Subject: Single-port QSFP-DD cage with heat sink

Hello,

We build network switches and need a single-port QSFP-DD cage with its own heat sink. It sits on our board over a separate connector and opens through the front panel. It guides, latches, shields and cools one module. Technicians swap modules live from the front, without tools. We need 200,000 a year, at 3 euros each or less.

Modules are 18.35 mm wide and 8.5 to 8.6 mm high; the standard bore is 18.65 x 8.8 mm. The module's stop face lies 29.9 mm behind its latching faces, in a recess 1.2 mm deep in its top. Its wider head begins 48.2 mm ahead of the stop face. A latched module must hold against a 125 N pull, and the stop must take a 90 N push.

The connector is 18 mm wide and 26 mm long, and starts 4 mm ahead of the stop face. It is soldered first; the cage must go on afterwards without heat, into plated holes of 1.05 mm in a board at least 1.57 mm thick. We will place the holes to suit you. The panel is 0.8 to 2.6 mm thick, with an opening of 20.00 x 10.15 mm, each within 0.1. Earth contact round that opening should leave no gap over 3 mm.

A module gives off 15 W, and its case must stay under 70 °C. Our fans duct 35 °C air front to back over the cage; count on 7 m/s through whatever cools the module. Ports sit at a 24 mm pitch. Height above the board is 25 mm at most with a module in, and mass 20 g at most, because the boards are shipped populated.

The maker is a strip-metal stamper. Its dies cannot fold one flange past anything that stands in the way, and its profile supplier extrudes no wall under 0.8 mm.

Regards,
Hardware purchasing

**Design reasoning**

**What the module, connector and panel already fix**

I measure y from the mouth rearward and z from the cage's underside. The stop face goes at y 47.8 and the latch tips at y 17.9, which is 29.9 apart. The springs' fold adds 0.15 mm ahead of the mouth, so the module's head needs 47.95 mm and has 48.2. The connector then occupies y 43.8 to 69.8.

The load cases are a 90 N push on the stop, a 125 N pull on the latches, and 15 W into 35 °C air.

**A sleeve that fits between module and panel**

1. *Thin sheet.* The opening leaves (20.00 − 18.65)/2 = 0.67 mm a side for wall and contact spring together. A cast wall of even 0.6 mm would leave the spring under 0.1. Sheet of 0.25 mm leaves 0.42 and makes the outside 19.15 x 9.3 mm. I choose half-hard stainless 304 (yield 760 MPa), because latches and stop are cut from the same sheet.

2. *Three pieces of sheet.* One blank gives the roof, both walls and their lips. A fully folded tube would close round its tool, and its floor would have to fold past the pins that hang from the walls. A separate floor laps 1.1 mm under the lips and is welded. It ends at y 43.55, ahead of the connector. Near the mouth it steps up between the lips, since a second layer there would take 0.25 of the spring's 0.42 mm. Nine ribs, level with the lips, carry the module's middle. A rear cover closes the back.

3. *Pins pressed into the board.* Soldering is ruled out by "without heat". Ten pins in the walls and two in the cover have eyes 1.2 mm wide with 0.31 mm webs, which yield in the 1.05 holes. Their shoulders hold the cage 0.4 mm off the board, so the floor clears it by 0.15.

**Latching and stopping without extra parts**

4. *Latch flaps cut from the walls.* Each is 9 mm long, 3.6 wide and stands 0.8 into the bore. A module hard against one side pushes its flap 0.75 outward: 3 × 193,000 × 0.25 × 0.75 / (2 × 9²) = 670 MPa, under 760. A 7 mm flap would see 1,100 and stay bent. The module's own release pushes the flaps out, so no tool is needed.

5. *A stop tab folded down from the roof.* It is 10 mm wide and hangs 1.4 mm. At 90 N the bending moment is 90 × 0.95 = 86 N·mm. The section folds at 1.5 × 760 × 10 × 0.25²/6 = 119 N·mm. A 6 mm tab would fold at 71.

**Getting 15 W out of a module that varies in height**

6. *A heat sink that rides on the module.* A fixed sink at roof level would leave up to 0.3 mm of air over the module. Across the contact face that costs 15 × 0.0003/(0.027 × 0.00047), about 350 K. Instead a boss 13.4 mm wide hangs through a 13.8 mm roof window and reaches 0.95 below the roof's top. The module meets its 30° front ramp and lifts the sink 0.4 to 0.5 mm.

7. *Eight aluminium fins, 0.5 mm thick at 2 mm pitch.* Copper would make the sink 34 g against 10. The seven channels total 7 × 1.5 × 11.8 = 124 mm², so 7 m/s carries 0.87 l/s and the air warms by 15 K. Extruded fins of 0.8 mm would cut the area to 99 mm² and raise that to 19 K. These fins are therefore skived. With 0.0106 m² of fin surface at about 70 W/m²K, the fins run 20 K above the air. The case comes to 35 + 7.5 + 20 plus a few kelvin across the dry contact, about 66 °C.

8. *One spring clip across the sink.* Screws with coil springs would need posts on a roof rim only 2.7 mm wide, and several bought parts a port, against a 3 euro aim. The clip is 301 spring strip, 0.3 mm thick, with two bowed bars lying in slots across the fins. Its near ends curl through two ears on one wall; its far feet snap over hooks lanced from the other. I estimate 7 N on an empty port and 20 to 25 N on a module.

9. *A seam in the far wall.* The ears stand upright in the path of the roof's fold, which this shop's dies cannot pass. The roof therefore folds as separate flanges, and the far wall is sheared at y 30.25 and welded.

**Earthing the mouth to the panel**

10. *Separate foil springs.* Fingers cut from the cage itself would open slots in the shield right at the panel. Four phosphor bronze springs, 0.05 mm thick, fold over the mouth's edges. Their outer fingers stand 0.81 mm high, 0.38 beyond the nominal opening on each side. Inner leaves stand 0.53, more than the module's whole play of 0.3, so they touch it wherever it sits.

**Making 200,000 a year**

- Cage, floor, rear cover: progressive dies, one strip thickness, bend radius 0.25 mm (1 mm at the latches), with relief notches beside pins and ears.
- Springs: fine progressive die, then nickel plating. Arches need large radii, so that the foil springs back.
- Heat sink: saw an extruded pad, skive the fins, saw the cross slots and notches, mill the boss, anodise. Wax supports the fins while they are cut.
- Clip: progressive die with overbend, then passivate. Hook radius is four times the thickness.
- Bought parts: none; strip and extruded pad come in as stock.

**Assembly**

1. With the cage on a mandrel, lay the floor on from below; weld laps, mouth seams and the far wall's seam.
2. Push on the rear cover until it snaps; spot weld its lip and flaps.
3. Push the four springs over the mouth until their barbs lock; clinch them.
4. Gauge bore, latches and pins.
5. Lay in the heat sink.
6. Put the clip's hooks through the ears, swing it over and snap the far feet.
7. Check that the sink lifts and returns.

**Check against the brief**

- Bore, head clearance: met at 18.65 x 8.8 and 47.95 mm. Stop distance: 29.9 mm leaves the latches no play, so its tolerance must run upward only.
- Connector: met; the opening is 18.65 x 26.7 mm for 18 x 26.
- 125 N pull: to be tested. With free tips, 62.5 N at a 0.8 mm lever would give 1,330 MPa in a flap, so the module's pockets must hold the tips. Their hold and the held flap's stress must be worked out before release.
- 90 N push: to be tested. The tab should not fold, but its skin reaches about 820 MPa, over yield, so it may take a small set; it must be widened to about 11 mm, if the module's recess admits that.
- Fit in 1.05 holes without heat: 0.15 mm interference, widest 0.75 mm down, so inside a 1.57 mm board; pressing force and grip to be tested. A cage pulled off the board is scrap.
- Panel contact: met; 0.55 mm between fingers and about 2 mm at the corners, against 3. The panel must cover the fingers' crowns, 3.9 mm behind the mouth.
- Case under 70 °C: to be tested. The margin is small and depends on the full 7 m/s; at 3 m/s it would be missed. The sum takes mean air and evenly warm fins; the hottest spot must be worked out, and taller fins have 2.25 mm free.
- Pitch: met, 21.0 of 24 mm over the clip and hooks. Height: met, 22.75 of 25 mm on the tallest module. Mass: met, about 17 of 20 g.
- Tool-free swap: met by the module's own release.
- 3 euros: not costed. Stamped strip, latches and stop cut from the cage, and a single clip serve it; skiving and the extra seam work against it. Quotes must settle it.

Other weak spots:

- The stop tab clears the recess floor of an 8.5 mm module by 0.1 mm, and may touch it on an 8.6 mm one, so it must hang about 0.1 mm less.
- A pushed latch flap sees more than 670 MPa at the very ends of its slits, so its return needs a cycling test; if it sets, the flap must be longer.
- The outer fingers are estimated at 670 MPa in the smallest panel opening, close to their yield of 690; this needs a closer sum with the cage off centre, or lower crowns.
- The clip is estimated at 950 MPa on the tallest module, and its force may reach 32 N if the hooks stick. Its strip has no temper specified yet; one that yields well above that stress is needed.
- The lower fingers hang below the board's top face, so the board must start more than 7 mm behind the mouth.

design.py (build123d, millimetres) builds the pieces and their assembly, and ends with product, the parts list, where each made piece names the folder of its shop programs.

FILE: design.py
"""Single-port QSFP-DD cage with a riding heat sink: x across, y from the mouth rearward, z up."""
from math import cos, degrees, radians, sin, sqrt, tan
from build123d import *

# Strip as it is ordered
SHELL_STRIP = {"material": "stainless steel 304", "temper": "half-hard to ASTM A666, yield 760 MPa at least"}
SPRING_STRIP = {"material": "phosphor bronze", "temper": "C52100 spring temper H08, yield 690 MPa at least"}
CLIP_STRIP = {"material": "stainless spring steel 301"}

# A bent section is a list of steps: a straight length, or a bend (degrees, inner radius).
# Cage; z = 0 is its underside
T = 0.25  # sheet and inner bend radius of cage, floor and rear cover
BORE_W, BORE_H, MODULE_H = 18.65, 8.8, 8.6  # QSFP-DD cage, and the tallest module (8.5 + 0.1)
WIDTH, HEIGHT, LENGTH = BORE_W + 2 * T, BORE_H + 2 * T, 70.5
WALL_X, WALL_LO, WALL_HI, WALL_END = BORE_W / 2 + T / 2, 2 * T, HEIGHT - 2 * T, LENGTH - 2 * T
ROOF_W, SQUARE, RELIEF, RELIEF_DEEP, CORNER = BORE_W - 2 * T, (-90, T), 0.4, 0.25, 0.15
WINDOW_W, WINDOW_Y = 13.8, 10.5  # opening for the sink's boss
MARKS, MARK_D = [(8.4, 31.8), (8.4, 34.4)], 0.5
ARROW = [(9.6, 2.15), (11, 2.15), (11, 1.25)]  # three-cornered hole in the far wall, in y and z

# Eye-of-needle pins for plated holes of 1.05; the shoulders seat the cage 9.7 high
PIN_W, PIN_ARC, PIN_WEB, PIN_EYE, SHOULDER_W, STANDOFF = 1.2, 1.8, 0.31, 0.75, 1.9, 0.4
PIN_FIRST, PIN_PITCH, PIN_LAST, PIN_STAGGER = 17.9, 9, 55.5, 4.5
PINS = {1: [PIN_FIRST + i * PIN_PITCH for i in range(4)] + [PIN_LAST]}
PINS[-1] = [y - PIN_STAGGER for y in PINS[1]]
PIN_GAP = SHOULDER_W + 2 * RELIEF

# Latch flaps and stop of the QSFP-DD cage
FLAP_W, FLAP_SLOT, FLAP_TIP, FLAP_WINDOW, FLAP_CORNER = 3.6, 0.5, 17.9, (12.4, 18.7), 0.3
FLAP_ROOT, FLAP_SLIT, FLAP_BEND, FLAP_ANGLE, FLAP_R = 8.9, 0.32, 11.9, 7.7, 1
FLAP_SLOPE = (FLAP_TIP - FLAP_BEND - (FLAP_R + T) * sin(radians(FLAP_ANGLE))) / cos(radians(FLAP_ANGLE))
FLAP_IN = FLAP_R * (1 - cos(radians(FLAP_ANGLE))) + FLAP_SLOPE * sin(radians(FLAP_ANGLE))
FLAP = [(FLAP_ANGLE, FLAP_R), FLAP_SLOPE]
STOP_Y, STOP_W, STOP_DROP = FLAP_TIP + 29.9, 10, 1.4
STOP_ROOT, STOP = STOP_Y + 2 * T, [(90, T), STOP_DROP - T]

# Seats of the clip: two ears on the near wall, two hooks lanced from the far wall
BARS = (20, 43.4)
EAR_W, EAR_TOP, EYE_W, EYE_LO, EYE_HI = 4.5, 10.2, 2.7, 8.4, 9.6
NOTCH_W = EAR_W + 2 * RELIEF
# The die folds the roof past upright ears only as separate flanges, so the far wall is sheared across between two reliefs.
# Its halves are folded in the same strokes, stay edge to edge, and are welded with the floor that laps under both
SEAM_Y, SEAM_GAP = PINS[-1][2] - (PIN_GAP - RELIEF) / 2, 0.02
LOCK_ROOT, LOCK_LONG, LOCK_W, LOCK_RISE = 8.4, 1.2, 2, 45  # 0.8 proud; the clip's pull draws its foot in behind them

# Floor: it laps under the walls' lips and ends ahead of the connector; at the mouth it steps up between them and closes the frame
FLOOR_END, MOUTH_END, STEP_Y = PINS[1][3] - PIN_GAP / 2, 9.25, 8.5
MOUTH_LIP, LIP = [SQUARE, 0.4], [SQUARE, 1.5]
FLOOR_W, STEP_ANGLE = ROOF_W - 2 * MOUTH_LIP[1], 30
STEP = [STEP_Y, (-STEP_ANGLE, T), T * (3 * cos(radians(STEP_ANGLE)) - 2) / sin(radians(STEP_ANGLE)), (STEP_ANGLE, T)]  # one thickness
RIB_W, RIB_LONG, RIB_H, RIB_R, RIB_X, RIB_Y, RIB_PITCH, RIB_MID_Y = 0.9, 5.4, T, 0.3, 6.8, 12.5, 10.6, 16  # level with the lips
RIBS = [(x, y + i * RIB_PITCH) for x, y in ((-RIB_X, RIB_Y), (0, RIB_MID_Y), (RIB_X, RIB_Y)) for i in range(3)]
GUIDE_W, GUIDE_DEEP, GUIDE_Y = 0.9, LIP[1] - MOUTH_LIP[1], 17.4  # notches in far lip and floor, which the welding jig's pin lines up

# Rear cover, and the wall tabs that pass through it
COVER_FLAP_Y, COVER_FLAP_TOP, LUG_Y, LUG_Z, LUG_H, LUG_R = 69.2, WALL_HI - T, 66.3, 2.8, 3, 0.4
CATCH_Y, CATCH_LONG, CATCH_H = 67, 1.6, 1.4
BARB_LONG, BARB_W, BARB_RISE = 1.3, 1.1, 16
COVER_LIP = [(90, T), 1.5]  # laps under the roof
TAB_END, TAB_Z, TAB_H, TAB_EYE, TAB_PLAY = 71.2, 2.5, 2, (0.5, 0.8), 0.15
COVER_PINS = (-5, 2.2)

# EMI springs; the arches press in a bezel cutout of 20 x 10.15, the inner leaves on the module
FOIL, FINGER_GAP, FINGER_R, TIP_W, TONGUE_W = 0.05, 0.55, 0.35, 1, 1.3
HEM = [(90, 2 * FOIL), T - 4 * FOIL, (90, 2 * FOIL)]
FINGER = [0.6, (25, 4), 0.1, (-58, 3.6), 0.1, (68, 0.8), 0.1]  # the wide root rolls down onto the cage as the bezel squeezes it
LEAF = [0.96, (-15, 5), 0.55, (27, 5), 2.35, (-12, 1), 0.1]  # radii of 100 x the foil, so that it can lie flat and spring back
FINGER_END, LEAF_END = 6.1, 6.2  # where they narrow to their tips
DART_W, DART_LONG, DART_ROOT, DART_RISE, DART_HOLE = 0.8, 0.45, 0.8, 25, (1, 0.5)  # barbs that lock in holes at the mouth
SLOT_W, SLOT_Y, SLOT_LONG = 1.6, 7.15, 1.7  # slots for the leaves' tongues
WIDE_PITCH, WIDE_TIP, SIDE_PITCH, SIDE_LEAF_PITCH, SIDE_TIP = 2.9, 8.5, 2.9, 3.6, 3.65
WIDE = {"width": 18, "gaps": [(i - 2.5) * WIDE_PITCH for i in range(6)],
        "tips": [-WIDE_TIP, *[i * WIDE_PITCH for i in range(-2, 3)], WIDE_TIP],
        "inner": 6 * WIDE_PITCH - FINGER_GAP, "inner gaps": [i * WIDE_PITCH for i in range(-2, 3)],
        "tongues": [(i - 2.5) * WIDE_PITCH for i in range(6)], "darts": [-1.5 * WIDE_PITCH, 1.5 * WIDE_PITCH]}
SIDE = {"width": 8.3, "gaps": [-SIDE_PITCH / 2, SIDE_PITCH / 2], "tips": [-SIDE_TIP, 0, SIDE_TIP],
        "inner": 7.3, "inner gaps": [0], "tongues": [-SIDE_LEAF_PITCH / 2, SIDE_LEAF_PITCH / 2], "darts": [0]}

# Heat sink; z = 0 is the underside of its base. Fins this thin are skived from an extruded pad
SINK_H, SINK_Y, SINK_END, BASE_W, BASE_H = 13.5, 8.3, 69, 16, 0.75
FINS, FIN, FIN_PITCH, CROSS_W, CROSS_Z = 8, 0.5, 2, 2.8, 2.6
LIFT, BOSS_PLAY = 0.5, 0.2
BOSS_H = BORE_H + T - MODULE_H + LIFT
BOSS_W, BOSS_Y, BOSS_END = WINDOW_W - 2 * BOSS_PLAY, WINDOW_Y + BOSS_PLAY, STOP_Y - BOSS_PLAY
RAMP_ANGLE, RAMP_FRONT, RAMP_REAR = 30, 0.7, 0.3  # the front ramp starts level with the roof's underside
FIN_TOP = SINK_H - BOSS_H
LEDGE_X = ((FINS - 1) * FIN_PITCH + FIN) / 2  # the near ledge is notched this far for the clip's hooks

# Clip, in the cage's frame; it presses with 7 N on an empty port and 20 to 25 N on a module
CLIP_T, BAR_W = 0.3, 2.4
CLIP_R = 4 * CLIP_T  # the least radius of hard strip: knee and hook share it
CLIP_TOP, CLIP_NEAR_X, CLIP_FAR_X = 13.3, 8, -WIDTH / 2 - CLIP_T / 2  # middle of the strip
RAIL_LO, RAIL_HI, RAIL_R = 10.9, 11.8, 0.1
FOOT_LO, FOOT_HI, FOOT_W, FOOT_EYE_W, FOOT_EYE_H = 7, 10, 3.7, 2.3, 1.4
LOCK_Z = LOCK_ROOT - (CLIP_T + T / 2) / tan(radians(LOCK_RISE)) - T / 2 / sin(radians(LOCK_RISE))  # where the foot's eye bears
BOW_ANGLE, BOW_R, BOW_FLAT, HOOK_ANGLE = 25, 2, 4.5, 150
MID_R, BOW_ARCS, BOW_DEEP = CLIP_R + CLIP_T / 2, 2 * BOW_R + CLIP_T, CLIP_TOP - CLIP_T / 2 - HEIGHT - CROSS_Z
BOW_SLOPE = (BOW_DEEP - BOW_ARCS * (1 - cos(radians(BOW_ANGLE)))) / sin(radians(BOW_ANGLE))
BOW_HALF = BOW_FLAT / 2 + BOW_ARCS * sin(radians(BOW_ANGLE)) + BOW_SLOPE * cos(radians(BOW_ANGLE))
HOOK_Z = EYE_HI + sqrt(CLIP_R ** 2 - (WIDTH / 2 - CLIP_NEAR_X - MID_R) ** 2)  # middle of the curl, which bears on the ear's outer edge
CLIP = [CLIP_TOP - MID_R - FOOT_HI, (-90, CLIP_R), -CLIP_FAR_X - MID_R - BOW_HALF,
        (-BOW_ANGLE, BOW_R), BOW_SLOPE, (BOW_ANGLE, BOW_R), BOW_FLAT, (BOW_ANGLE, BOW_R), BOW_SLOPE, (-BOW_ANGLE, BOW_R),
        CLIP_NEAR_X - MID_R - BOW_HALF, (-90, CLIP_R), CLIP_TOP - MID_R - HOOK_Z, (HOOK_ANGLE, CLIP_R)]

CUT, FROM_ROOT = Mode.SUBTRACT, (Align.MIN, Align.CENTER, Align.CENTER)


def middle_line(start, heading, steps, t):
    """The middle line of bent sheet."""
    with BuildLine() as line:
        at, way = Vector(start), Vector(1, 0).rotate(Axis.Z, heading)
        for step in steps:
            run = JernArc(at, way, step[1] + t / 2, step[0]) if isinstance(step, tuple) else Line(at, at + way * step)
            at, way = run @ 1, run % 1
    return line.line


def section(start, heading, steps, t=T):
    """The section of bent sheet about its middle line."""
    with BuildSketch() as sketch:
        trace(middle_line(start, heading, steps, t), line_width=t)
    return sketch.sketch


def patch(u0, u1, v0, v1, r=0):
    """A rectangle between its edges, with corners of radius r."""
    with BuildSketch() as sketch:
        with Locations(((u0 + u1) / 2, (v0 + v1) / 2)):
            RectangleRounded(u1 - u0, v1 - v0, r) if r else Rectangle(u1 - u0, v1 - v0)
    return sketch.sketch


def lens(radius):
    """A pointed oval about the middle of a pin's eye."""
    with BuildSketch() as sketch:
        for side, mode in ((1, Mode.ADD), (-1, Mode.INTERSECT)):
            with Locations((side * (PIN_ARC - PIN_W / 2), -STANDOFF - PIN_EYE)):
                Circle(radius, mode=mode)
        fillet(sketch.vertices().filter_by_position(Axis.X, -0.01, 0.01), 0.16)
    return sketch.sketch


def pin():
    """An eye-of-needle pin with its shoulder."""
    with BuildSketch() as sketch:
        add([patch(-SHOULDER_W / 2, SHOULDER_W / 2, -STANDOFF, WALL_LO), lens(PIN_ARC)])
        add(lens(PIN_ARC - PIN_WEB), mode=CUT)
    return sketch.sketch


def spring_seats(row):
    """The slots for an EMI spring's tongues, and the holes for its barbs."""
    with BuildSketch() as sketch:
        with Locations(*[(x, SLOT_Y) for x in row["tongues"]]):
            RectangleRounded(SLOT_W, SLOT_LONG, CORNER)
        with Locations(*[(x, DART_ROOT - DART_LONG / 2) for x in row["darts"]]):
            Rectangle(*DART_HOLE)
    return sketch.sketch


def lip_runs(side):
    """From and to of the lips that carry the floor."""
    ends = [MOUTH_END] + [y + s * PIN_GAP / 2 for y in PINS[side][:4] for s in (-1, 1)] + [FLOOR_END]
    return [(a, b) for a, b in zip(ends[::2], ends[1::2]) if b > a]


def wall(side):
    """The flat of a side wall, in y and z."""
    with BuildSketch() as sketch:
        add([patch(0, WALL_END, WALL_LO, WALL_HI), patch(lip_runs(side)[-1][1] + RELIEF, WALL_END, 0, WALL_LO)])
        add(patch(WALL_END - 1, TAB_END, TAB_Z - TAB_H / 2, TAB_Z + TAB_H / 2, LUG_R))
        with Locations(*[(y, 0) for y in PINS[side]]):
            add(pin())
        reliefs = [y + s * (PIN_GAP - RELIEF) / 2 for y in PINS[side][:4] for s in (-1, 1)]
        with Locations(*[(y, WALL_LO + RELIEF_DEEP - 1) for y in reliefs]):
            SlotOverall(2, RELIEF, rotation=90, mode=CUT)
        with Locations((LENGTH + 0.1, TAB_Z)):
            Rectangle(*TAB_EYE, mode=CUT)
        with Locations((0, HEIGHT / 2)):
            add(spring_seats(SIDE), rotation=-90, mode=CUT)
            add(patch(*FLAP_WINDOW, -FLAP_W / 2 - FLAP_SLOT, FLAP_W / 2 + FLAP_SLOT, CORNER), mode=CUT)
            add(patch(FLAP_BEND, FLAP_TIP, -FLAP_W / 2, FLAP_W / 2), mode=CUT)
        with Locations(*[((FLAP_ROOT + FLAP_TIP) / 2, (HEIGHT + s * (FLAP_W + FLAP_SLIT)) / 2) for s in (-1, 1)]):
            SlotOverall(FLAP_TIP - FLAP_ROOT, FLAP_SLIT, mode=CUT)
        if side < 0:
            Polygon(*ARROW, align=None, mode=CUT)
            with Locations((SEAM_Y, WALL_HI - RELIEF_DEEP + 1)):
                SlotOverall(2, RELIEF, rotation=90, mode=CUT)
        for y in BARS if side > 0 else ():
            with Locations((y, 0)):
                add(patch(-EAR_W / 2, EAR_W / 2, EYE_LO, EAR_TOP, 0.2))
                add(patch(-EYE_W / 2, EYE_W / 2, EYE_LO, EYE_HI, 0.1), mode=CUT)
            with Locations(*[(y + s * (EAR_W + RELIEF) / 2, WALL_HI - RELIEF_DEEP + 1) for s in (-1, 1)]):
                SlotOverall(2, RELIEF, rotation=90, mode=CUT)
    return sketch.sketch


def roof_openings():
    """Window, reliefs of stop and seam, slots, marks and the notches that the ears come from, in x and y."""
    with BuildSketch() as sketch:
        add(patch(-WINDOW_W / 2, WINDOW_W / 2, WINDOW_Y, STOP_Y))
        fillet(sketch.vertices().group_by(Axis.Y)[0], CORNER)
        add(patch(-STOP_W / 2, STOP_W / 2, STOP_Y, STOP_ROOT))
        with Locations(*[(s * (STOP_W + RELIEF) / 2, STOP_ROOT + RELIEF_DEEP - 1) for s in (-1, 1)]):
            SlotOverall(2, RELIEF, rotation=90)
        add([spring_seats(WIDE), patch(-WIDTH / 2 - 1, 0, SEAM_Y - RELIEF / 2, SEAM_Y + RELIEF / 2)])
        with Locations(*MARKS):
            Circle(MARK_D / 2)
        with Locations(*[(0, y) for y in BARS]):
            add(patch(0, WIDTH / 2 + 1, -NOTCH_W / 2, NOTCH_W / 2))
    return sketch.sketch


def barbs():
    """Each lanced barb: its wall, its root in y and z, the way to its free edge, its length, width and rise."""
    return [*[(side, CATCH_Y + BARB_LONG, LUG_Z, (-1, 0), BARB_LONG, BARB_W, BARB_RISE) for side in (1, -1)],
            *[(-1, y, LOCK_ROOT, (0, -1), LOCK_LONG, LOCK_W, LOCK_RISE) for y in BARS]]


def make_cage():
    with BuildPart() as cage:
        with BuildSketch(Plane.XZ):  # roof
            add(section((-WALL_X, WALL_HI), 90, [SQUARE, ROOF_W, SQUARE]))
        extrude(amount=-LENGTH)
        with BuildSketch(Plane.XY.offset(WALL_HI)):
            add(roof_openings())
        extrude(amount=2 * T, mode=CUT)
        with BuildSketch(Plane.YZ):  # stop tab
            add(section((STOP_ROOT, HEIGHT - T / 2), 180, STOP))
        extrude(amount=STOP_W / 2, both=True)
        for side in (1, -1):
            with BuildSketch(Plane.YZ.offset(side * WALL_X)):  # wall
                add(wall(side))
            extrude(amount=T / 2, both=True)
            with BuildSketch(Plane.XY.offset(HEIGHT / 2)):  # latch flap
                add(section((WALL_X, FLAP_BEND), 90, FLAP))
                if side < 0:
                    mirror(about=Plane.YZ, mode=Mode.REPLACE)
            flap = extrude(amount=FLAP_W / 2, both=True, mode=Mode.PRIVATE)
            add(flap.fillet(FLAP_CORNER, flap.faces().sort_by(Axis.Y)[-1].edges().sort_by(SortBy.LENGTH)[:2]))
            for start, end, steps in [(0, MOUTH_END, MOUTH_LIP)] + [(*run, LIP) for run in lip_runs(side)]:
                with BuildSketch(Plane.XZ.offset(-start)):  # lip
                    add(section((WALL_X, WALL_LO), -90, steps))
                    if side < 0:
                        mirror(about=Plane.YZ, mode=Mode.REPLACE)
                extrude(amount=start - end)
        with Locations((-FLOOR_W / 2, GUIDE_Y, T / 2)):
            Box(GUIDE_DEEP, GUIDE_W, T, align=FROM_ROOT, mode=CUT)
        with Locations((-WIDTH / 2, SEAM_Y, HEIGHT / 2)):
            Box(T, SEAM_GAP, HEIGHT, align=FROM_ROOT, mode=CUT)
        for side, y, z, way, long, width, rise in barbs():
            with Locations(Plane((side * WALL_X, y, z), x_dir=(0, *way), z_dir=(side, 0, 0))):
                Box(long, width, T, align=FROM_ROOT, mode=CUT)
                Box(long, width, T, rotation=(0, -rise, 0), align=FROM_ROOT)
    return cage.part


def floor_outline(extra=0):
    """The floor's plan; in the flat, all behind the step lies further back by extra."""
    with BuildSketch() as sketch:
        add(patch(-FLOOR_W / 2, FLOOR_W / 2, 0, FLOOR_END + extra))
        with Locations((-FLOOR_W / 2, GUIDE_Y + extra)):
            Rectangle(2 * GUIDE_DEEP, GUIDE_W, mode=CUT)
        add(spring_seats(WIDE), mode=CUT)
    return sketch.sketch


def make_floor():
    with BuildPart() as floor:
        with BuildSketch(Plane.YZ):
            add(section((0, T / 2), 0, [*STEP, FLOOR_END], T))
        extrude(amount=FLOOR_W / 2, both=True)
        extrude(floor_outline(), amount=1, both=True, mode=Mode.INTERSECT)
        for z, mode in ((0, Mode.ADD), (-T, CUT)):  # embossed ribs, on which the module slides
            with BuildSketch(Plane.XY.offset(z)):
                with Locations(*RIBS):
                    RectangleRounded(RIB_W + 2 * RIB_H, RIB_LONG + 2 * RIB_H, RIB_R + RIB_H)
            extrude(amount=RIB_H, taper=45, mode=mode)
    return floor.part


def cover_plate():
    """The rear cover's flat between its bends, in x and z."""
    with BuildSketch() as sketch:
        add(patch(-BORE_W / 2, BORE_W / 2, 0, COVER_FLAP_TOP))
        with Locations(*[(x, 0) for x in COVER_PINS]):
            add(pin())
        with Locations((-BORE_W / 2, TAB_Z), (BORE_W / 2, TAB_Z)):
            Rectangle(2 * TAB_PLAY, TAB_H + 2 * TAB_PLAY, mode=CUT)
    return sketch.sketch


def cover_flap():
    """A side flap of the rear cover, in y and z."""
    with BuildSketch() as sketch:
        add(patch(COVER_FLAP_Y, WALL_END, 0, COVER_FLAP_TOP))
        add(patch(LUG_Y, COVER_FLAP_Y, LUG_Z - LUG_H / 2, LUG_Z + LUG_H / 2))
        fillet(sketch.vertices().group_by(Axis.X)[0], LUG_R)
        fillet(sketch.vertices().filter_by_position(Axis.X, COVER_FLAP_Y - 0.01, COVER_FLAP_Y + 0.01), 0.2)
        add(patch(CATCH_Y, CATCH_Y + CATCH_LONG, LUG_Z - CATCH_H / 2, LUG_Z + CATCH_H / 2, 0.1), mode=CUT)
    return sketch.sketch


def make_rear_cover():
    with BuildPart() as cover:
        with BuildSketch():  # corner, slotted for the wall's tab
            add(section((BORE_W / 2, LENGTH - T / 2), 0, [SQUARE]))
        extrude(amount=COVER_FLAP_TOP)
        with Locations((WALL_X, LENGTH, TAB_Z)):
            Box(1, 2, TAB_H + 2 * TAB_PLAY, mode=CUT)
        with BuildSketch(Plane.YZ.offset(WIDTH / 2)):
            add(cover_flap())
        extrude(amount=T)
        mirror(about=Plane.YZ)
        with BuildSketch(Plane.XZ.offset(-LENGTH)):
            add(cover_plate())
        extrude(amount=T)
        with BuildSketch(Plane.YZ):  # lip
            add(section((LENGTH - T / 2, COVER_FLAP_TOP), 90, COVER_LIP))
        extrude(amount=ROOF_W / 2, both=True)
    return cover.part


def comb(width, gaps, tips, tip_w, root, shoulder, end):
    """A row of fingers that narrow to tips, from y = 0."""
    with BuildSketch() as sketch:
        add(patch(-width / 2, width / 2, 0, shoulder))
        with Locations(*[(x, (root + end) / 2) for x in gaps]):
            RectangleRounded(FINGER_GAP, end - root, CORNER, mode=CUT)
        fillet(sketch.vertices().group_by(Axis.Y)[-1], FINGER_R)
        with Locations(*[(x, 0) for x in tips]):
            add(patch(-tip_w / 2, tip_w / 2, shoulder - FINGER_R, end))
    return sketch.sketch


def make_spring(row):
    """An EMI spring; z = 0 is the middle of the sheet that it is folded over, +z the outside."""
    with BuildPart() as spring:
        with BuildSketch(Plane.YZ):
            add(section((0, (T + FOIL) / 2), 180, HEM, FOIL))
        extrude(amount=row["width"] / 2, both=True)
        for z, steps, outline in (
                (1, FINGER, comb(row["width"], row["gaps"], row["tips"], TIP_W, FINGER[0], FINGER_END, SINK_Y)),
                (-1, LEAF, comb(row["inner"], row["inner gaps"], row["tongues"], TONGUE_W, LEAF[0], LEAF_END, SINK_Y))):
            with BuildPart():
                with BuildSketch(Plane.YZ):
                    add(section((0, z * (T + FOIL) / 2), 0, steps, FOIL))
                extrude(amount=row["width"] / 2, both=True)
                extrude(outline, amount=2, both=True, mode=Mode.INTERSECT)
        with Locations(*[Location((x, DART_ROOT, -(T + FOIL) / 2), -90) for x in row["darts"]]):
            Box(DART_LONG, DART_W, FOIL, align=FROM_ROOT, mode=CUT)
            Box(DART_LONG, DART_W, FOIL, rotation=(0, -DART_RISE, 0), align=FROM_ROOT)
    return spring.part


def make_wide_spring():
    return make_spring(WIDE)


def make_side_spring():
    return make_spring(SIDE)


def sink_profile():
    """The sink's section: boss, base and fins."""
    with BuildSketch() as sketch:
        add([patch(-BOSS_W / 2, BOSS_W / 2, -BOSS_H, 0), patch(-BASE_W / 2, BASE_W / 2, 0, BASE_H)])
        with GridLocations(FIN_PITCH, 0, FINS, 1):
            add(patch(-FIN / 2, FIN / 2, BASE_H, FIN_TOP))
    return sketch.sketch

def make_heat_sink():
    with BuildPart() as sink:
        with BuildSketch(Plane.XZ.offset(-SINK_Y)):
            add(sink_profile())
        extrude(amount=SINK_Y - SINK_END)
        with BuildSketch(Plane.YZ):  # the boss's ends and ramps
            add(patch(SINK_Y, SINK_END, -BOSS_H, 0))
            run = 1 / tan(radians(RAMP_ANGLE))
            Polygon((BOSS_Y, 0), (BOSS_Y, RAMP_FRONT - BOSS_H), (BOSS_Y + RAMP_FRONT * run, -BOSS_H),
                    (BOSS_END - RAMP_REAR * run, -BOSS_H), (BOSS_END, RAMP_REAR - BOSS_H), (BOSS_END, 0), align=None, mode=CUT)
            with Locations(*[(y, CROSS_Z) for y in BARS]):  # cross slots for the clip
                Rectangle(CROSS_W, FIN_TOP, align=(Align.CENTER, Align.MIN))
        extrude(amount=BASE_W / 2, both=True, mode=CUT)
        with Locations(*[(LEDGE_X, y, BASE_H / 2) for y in BARS]):
            Box(BASE_W / 2 - LEDGE_X, CROSS_W, BASE_H, align=FROM_ROOT, mode=CUT)
    return sink.part


def clip_feet():
    """The feet of the clip's far legs, whose eyes snap over the far wall's hooks, in y and z."""
    with BuildSketch() as sketch:
        with Locations(*[(y, 0) for y in BARS]):
            add(patch(-FOOT_W / 2, FOOT_W / 2, FOOT_LO, FOOT_HI, 0.3))
            add(patch(-FOOT_EYE_W / 2, FOOT_EYE_W / 2, LOCK_Z, LOCK_Z + FOOT_EYE_H, 0.1), mode=CUT)
    return sketch.sketch


def clip_rail():
    """The rail that joins the clip's near legs, in y and z."""
    with BuildSketch() as sketch:
        add([patch(y - BAR_W / 2, y + BAR_W / 2, HOOK_Z, CLIP_TOP - MID_R) for y in BARS])
        add(patch(*BARS, RAIL_LO, RAIL_HI))
        fillet(sketch.vertices().filter_by_position(Axis.Y, RAIL_LO - 0.01, RAIL_HI + 0.01), RAIL_R)
    return sketch.sketch


def make_clip():
    with BuildPart() as clip:
        with BuildSketch(*[Plane.XZ.offset(-y) for y in BARS]):  # bowed bars with their legs and hooks
            add(section((CLIP_FAR_X, FOOT_HI), 90, CLIP, CLIP_T))
        extrude(amount=BAR_W / 2, both=True)
        for x, outline in ((CLIP_NEAR_X, clip_rail()), (CLIP_FAR_X, clip_feet())):
            with BuildSketch(Plane.YZ.offset(x)):
                add(outline)
            extrude(amount=CLIP_T / 2, both=True)
    return clip.part


if __name__ == "__main__":
    UP = -pin().bounding_box().min.Y
    wide, narrow = make_wide_spring(), make_side_spring()
    assembly = Compound(children=[
        Location((0, 0, UP)) * make_cage(),  # Cage-1
        Location((0, 0, UP)) * make_floor(),  # Floor-1
        Location((0, 0, UP)) * make_rear_cover(),  # Rear cover-1
        Location((0, 0, UP + HEIGHT - T / 2)) * wide,  # Wide EMI spring-1
        Location((0, 0, UP + T / 2), (0, 180, 0)) * wide,  # Wide EMI spring-2
        Location((WALL_X, 0, UP + HEIGHT / 2), (0, 90, 0)) * narrow,  # Side EMI spring-1
        Location((-WALL_X, 0, UP + HEIGHT / 2), (0, -90, 0)) * narrow,  # Side EMI spring-2
        Location((0, 0, UP + HEIGHT)) * make_heat_sink(),  # Heat sink-1
        Location((0, 0, UP)) * make_clip(),  # Clip-1
    ])
    SWING = round(degrees((FLAP_IN - FOIL) / (FLAP_TIP - FLAP_ROOT)), 1)  # with the module hard against that side
    LATCHES = {"right latch": 1, "left latch": -1}
    OPEN, SHUT = dict.fromkeys(LATCHES, SWING), dict.fromkeys(LATCHES, 0)
    product = {
        "name": "QSFP-DD cage with riding heat sink",
        "yearly": 200000,
        "pieces": {
            "Cage": {"folder": "cage", **SHELL_STRIP, "finish": "stainless steel"},
            "Floor": {"folder": "floor", **SHELL_STRIP, "finish": "stainless steel"},
            "Rear cover": {"folder": "rear_cover", **SHELL_STRIP, "finish": "stainless steel"},
            "Wide EMI spring": {"folder": "wide_spring", **SPRING_STRIP, "finish": "nickel", "flexible": True},
            "Side EMI spring": {"folder": "side_spring", **SPRING_STRIP, "finish": "nickel", "flexible": True},
            "Heat sink": {"folder": "heat_sink", "material": "aluminium 6063-T6", "finish": "#48484a anodised"},
            "Clip": {"folder": "clip", **CLIP_STRIP, "finish": "stainless steel", "flexible": True}},
        "bodies": {"cage": ["Cage-1"], "sink": ["Heat sink-1"]},
        "joins": [["Floor-1", "Cage-1", "weld"],  # on a mandrel: laser spots along the laps, and a seam along each side of the mouth
                  ["Rear cover-1", "Cage-1", "snap"], ["Rear cover-1", "Cage-1", "weld"],  # laser spots along its lip and flaps
                  ["Clip-1", "Cage-1", "snap"],  # only the far feet snap; the near hooks are swung in under the ears
                  # The hems go on a little open and are clinched shut over their barbs; they are made as clinched
                  ["Wide EMI spring-1", "Cage-1", "crimp"], ["Wide EMI spring-2", "Floor-1", "crimp"],
                  ["Side EMI spring-1", "Cage-1", "crimp"], ["Side EMI spring-2", "Cage-1", "crimp"]],
        "joints": [{"name": "lift", "type": "slide", "on": "cage", "moves": "sink", "at": [0, BARS[0], UP + HEIGHT],
                    "axis": [0, 0, 1], "range": [0, LIFT], "holds_by": "load"}],  # the module lifts it and ends its travel; the clip presses it back
        "stops": [{"joint": "lift", "at": 0, "between": ["Heat sink-1", "Cage-1"]}],
        "bends": [["Clip-1", "Heat sink-1"]],
        "limbs": [{"name": name, "of": "Cage-1", "at": [side * WALL_X, FLAP_ROOT, HEIGHT / 2], "axis": [0, 0, -side], "range": [0, SWING],
                   "box": [[side * WALL_X - 1.5, FLAP_ROOT, (HEIGHT - FLAP_W - FLAP_SLIT) / 2],
                           [side * WALL_X + 1.5, FLAP_TIP + 0.2, (HEIGHT + FLAP_W + FLAP_SLIT) / 2]]} for name, side in LATCHES.items()],
        "order": [{"put": ["Cage-1"]},
                  {"put": ["Floor-1"], "from": [0, 0, -1], "travel": 5},
                  {"put": ["Rear cover-1"], "from": [0, 1, 0], "travel": 8},
                  {"put": ["Wide EMI spring-1", "Wide EMI spring-2"], "from": [0, -1, 0], "travel": 10},
                  {"put": ["Side EMI spring-1", "Side EMI spring-2"], "from": [0, -1, 0], "travel": 10},
                  {"put": ["Heat sink-1"], "from": [0, 0, 1], "travel": 5},
                  {"put": ["Clip-1"], "turn": {"at": [CLIP_NEAR_X + MID_R, BARS[0], UP + HOOK_Z], "axis": [0, 1, 0], "angle": HOOK_ANGLE - 90},
                   "path": [[-0.5, 0, 0], [0, 0, 15]]}],
        "show": [{"move": move, "seconds": 1} for move in (
            {"lift": LIFT}, OPEN, SHUT, OPEN, SHUT, {"lift": 0})],
        "stands": False, "mounted": ["Cage-1", "Rear cover-1"], "part_of": "network switch",
        "spec": {"mates": [["Cage-1", "QSFP-DD cage"]],
                 "air": {"in": [0, -1, 0], "watts": 15, "rise": 15, "m_s": 7},  # ducted through the fins, it keeps a module under 70 C from 35 C air
                 "loads": [{"on": "Cage-1", "newtons": 90, "way": [0, 1, 0], "at": [0, STOP_Y, UP + WALL_HI - STOP[1] / 2]},  # the module, pushed home
                           *[{"on": "Cage-1", "newtons": 125 / 2, "way": [0, -1, 0],  # a pull on the latched module
                              "at": [side * (WALL_X - FLAP_IN), FLAP_TIP, UP + HEIGHT / 2]} for side in LATCHES.values()]]},
    }
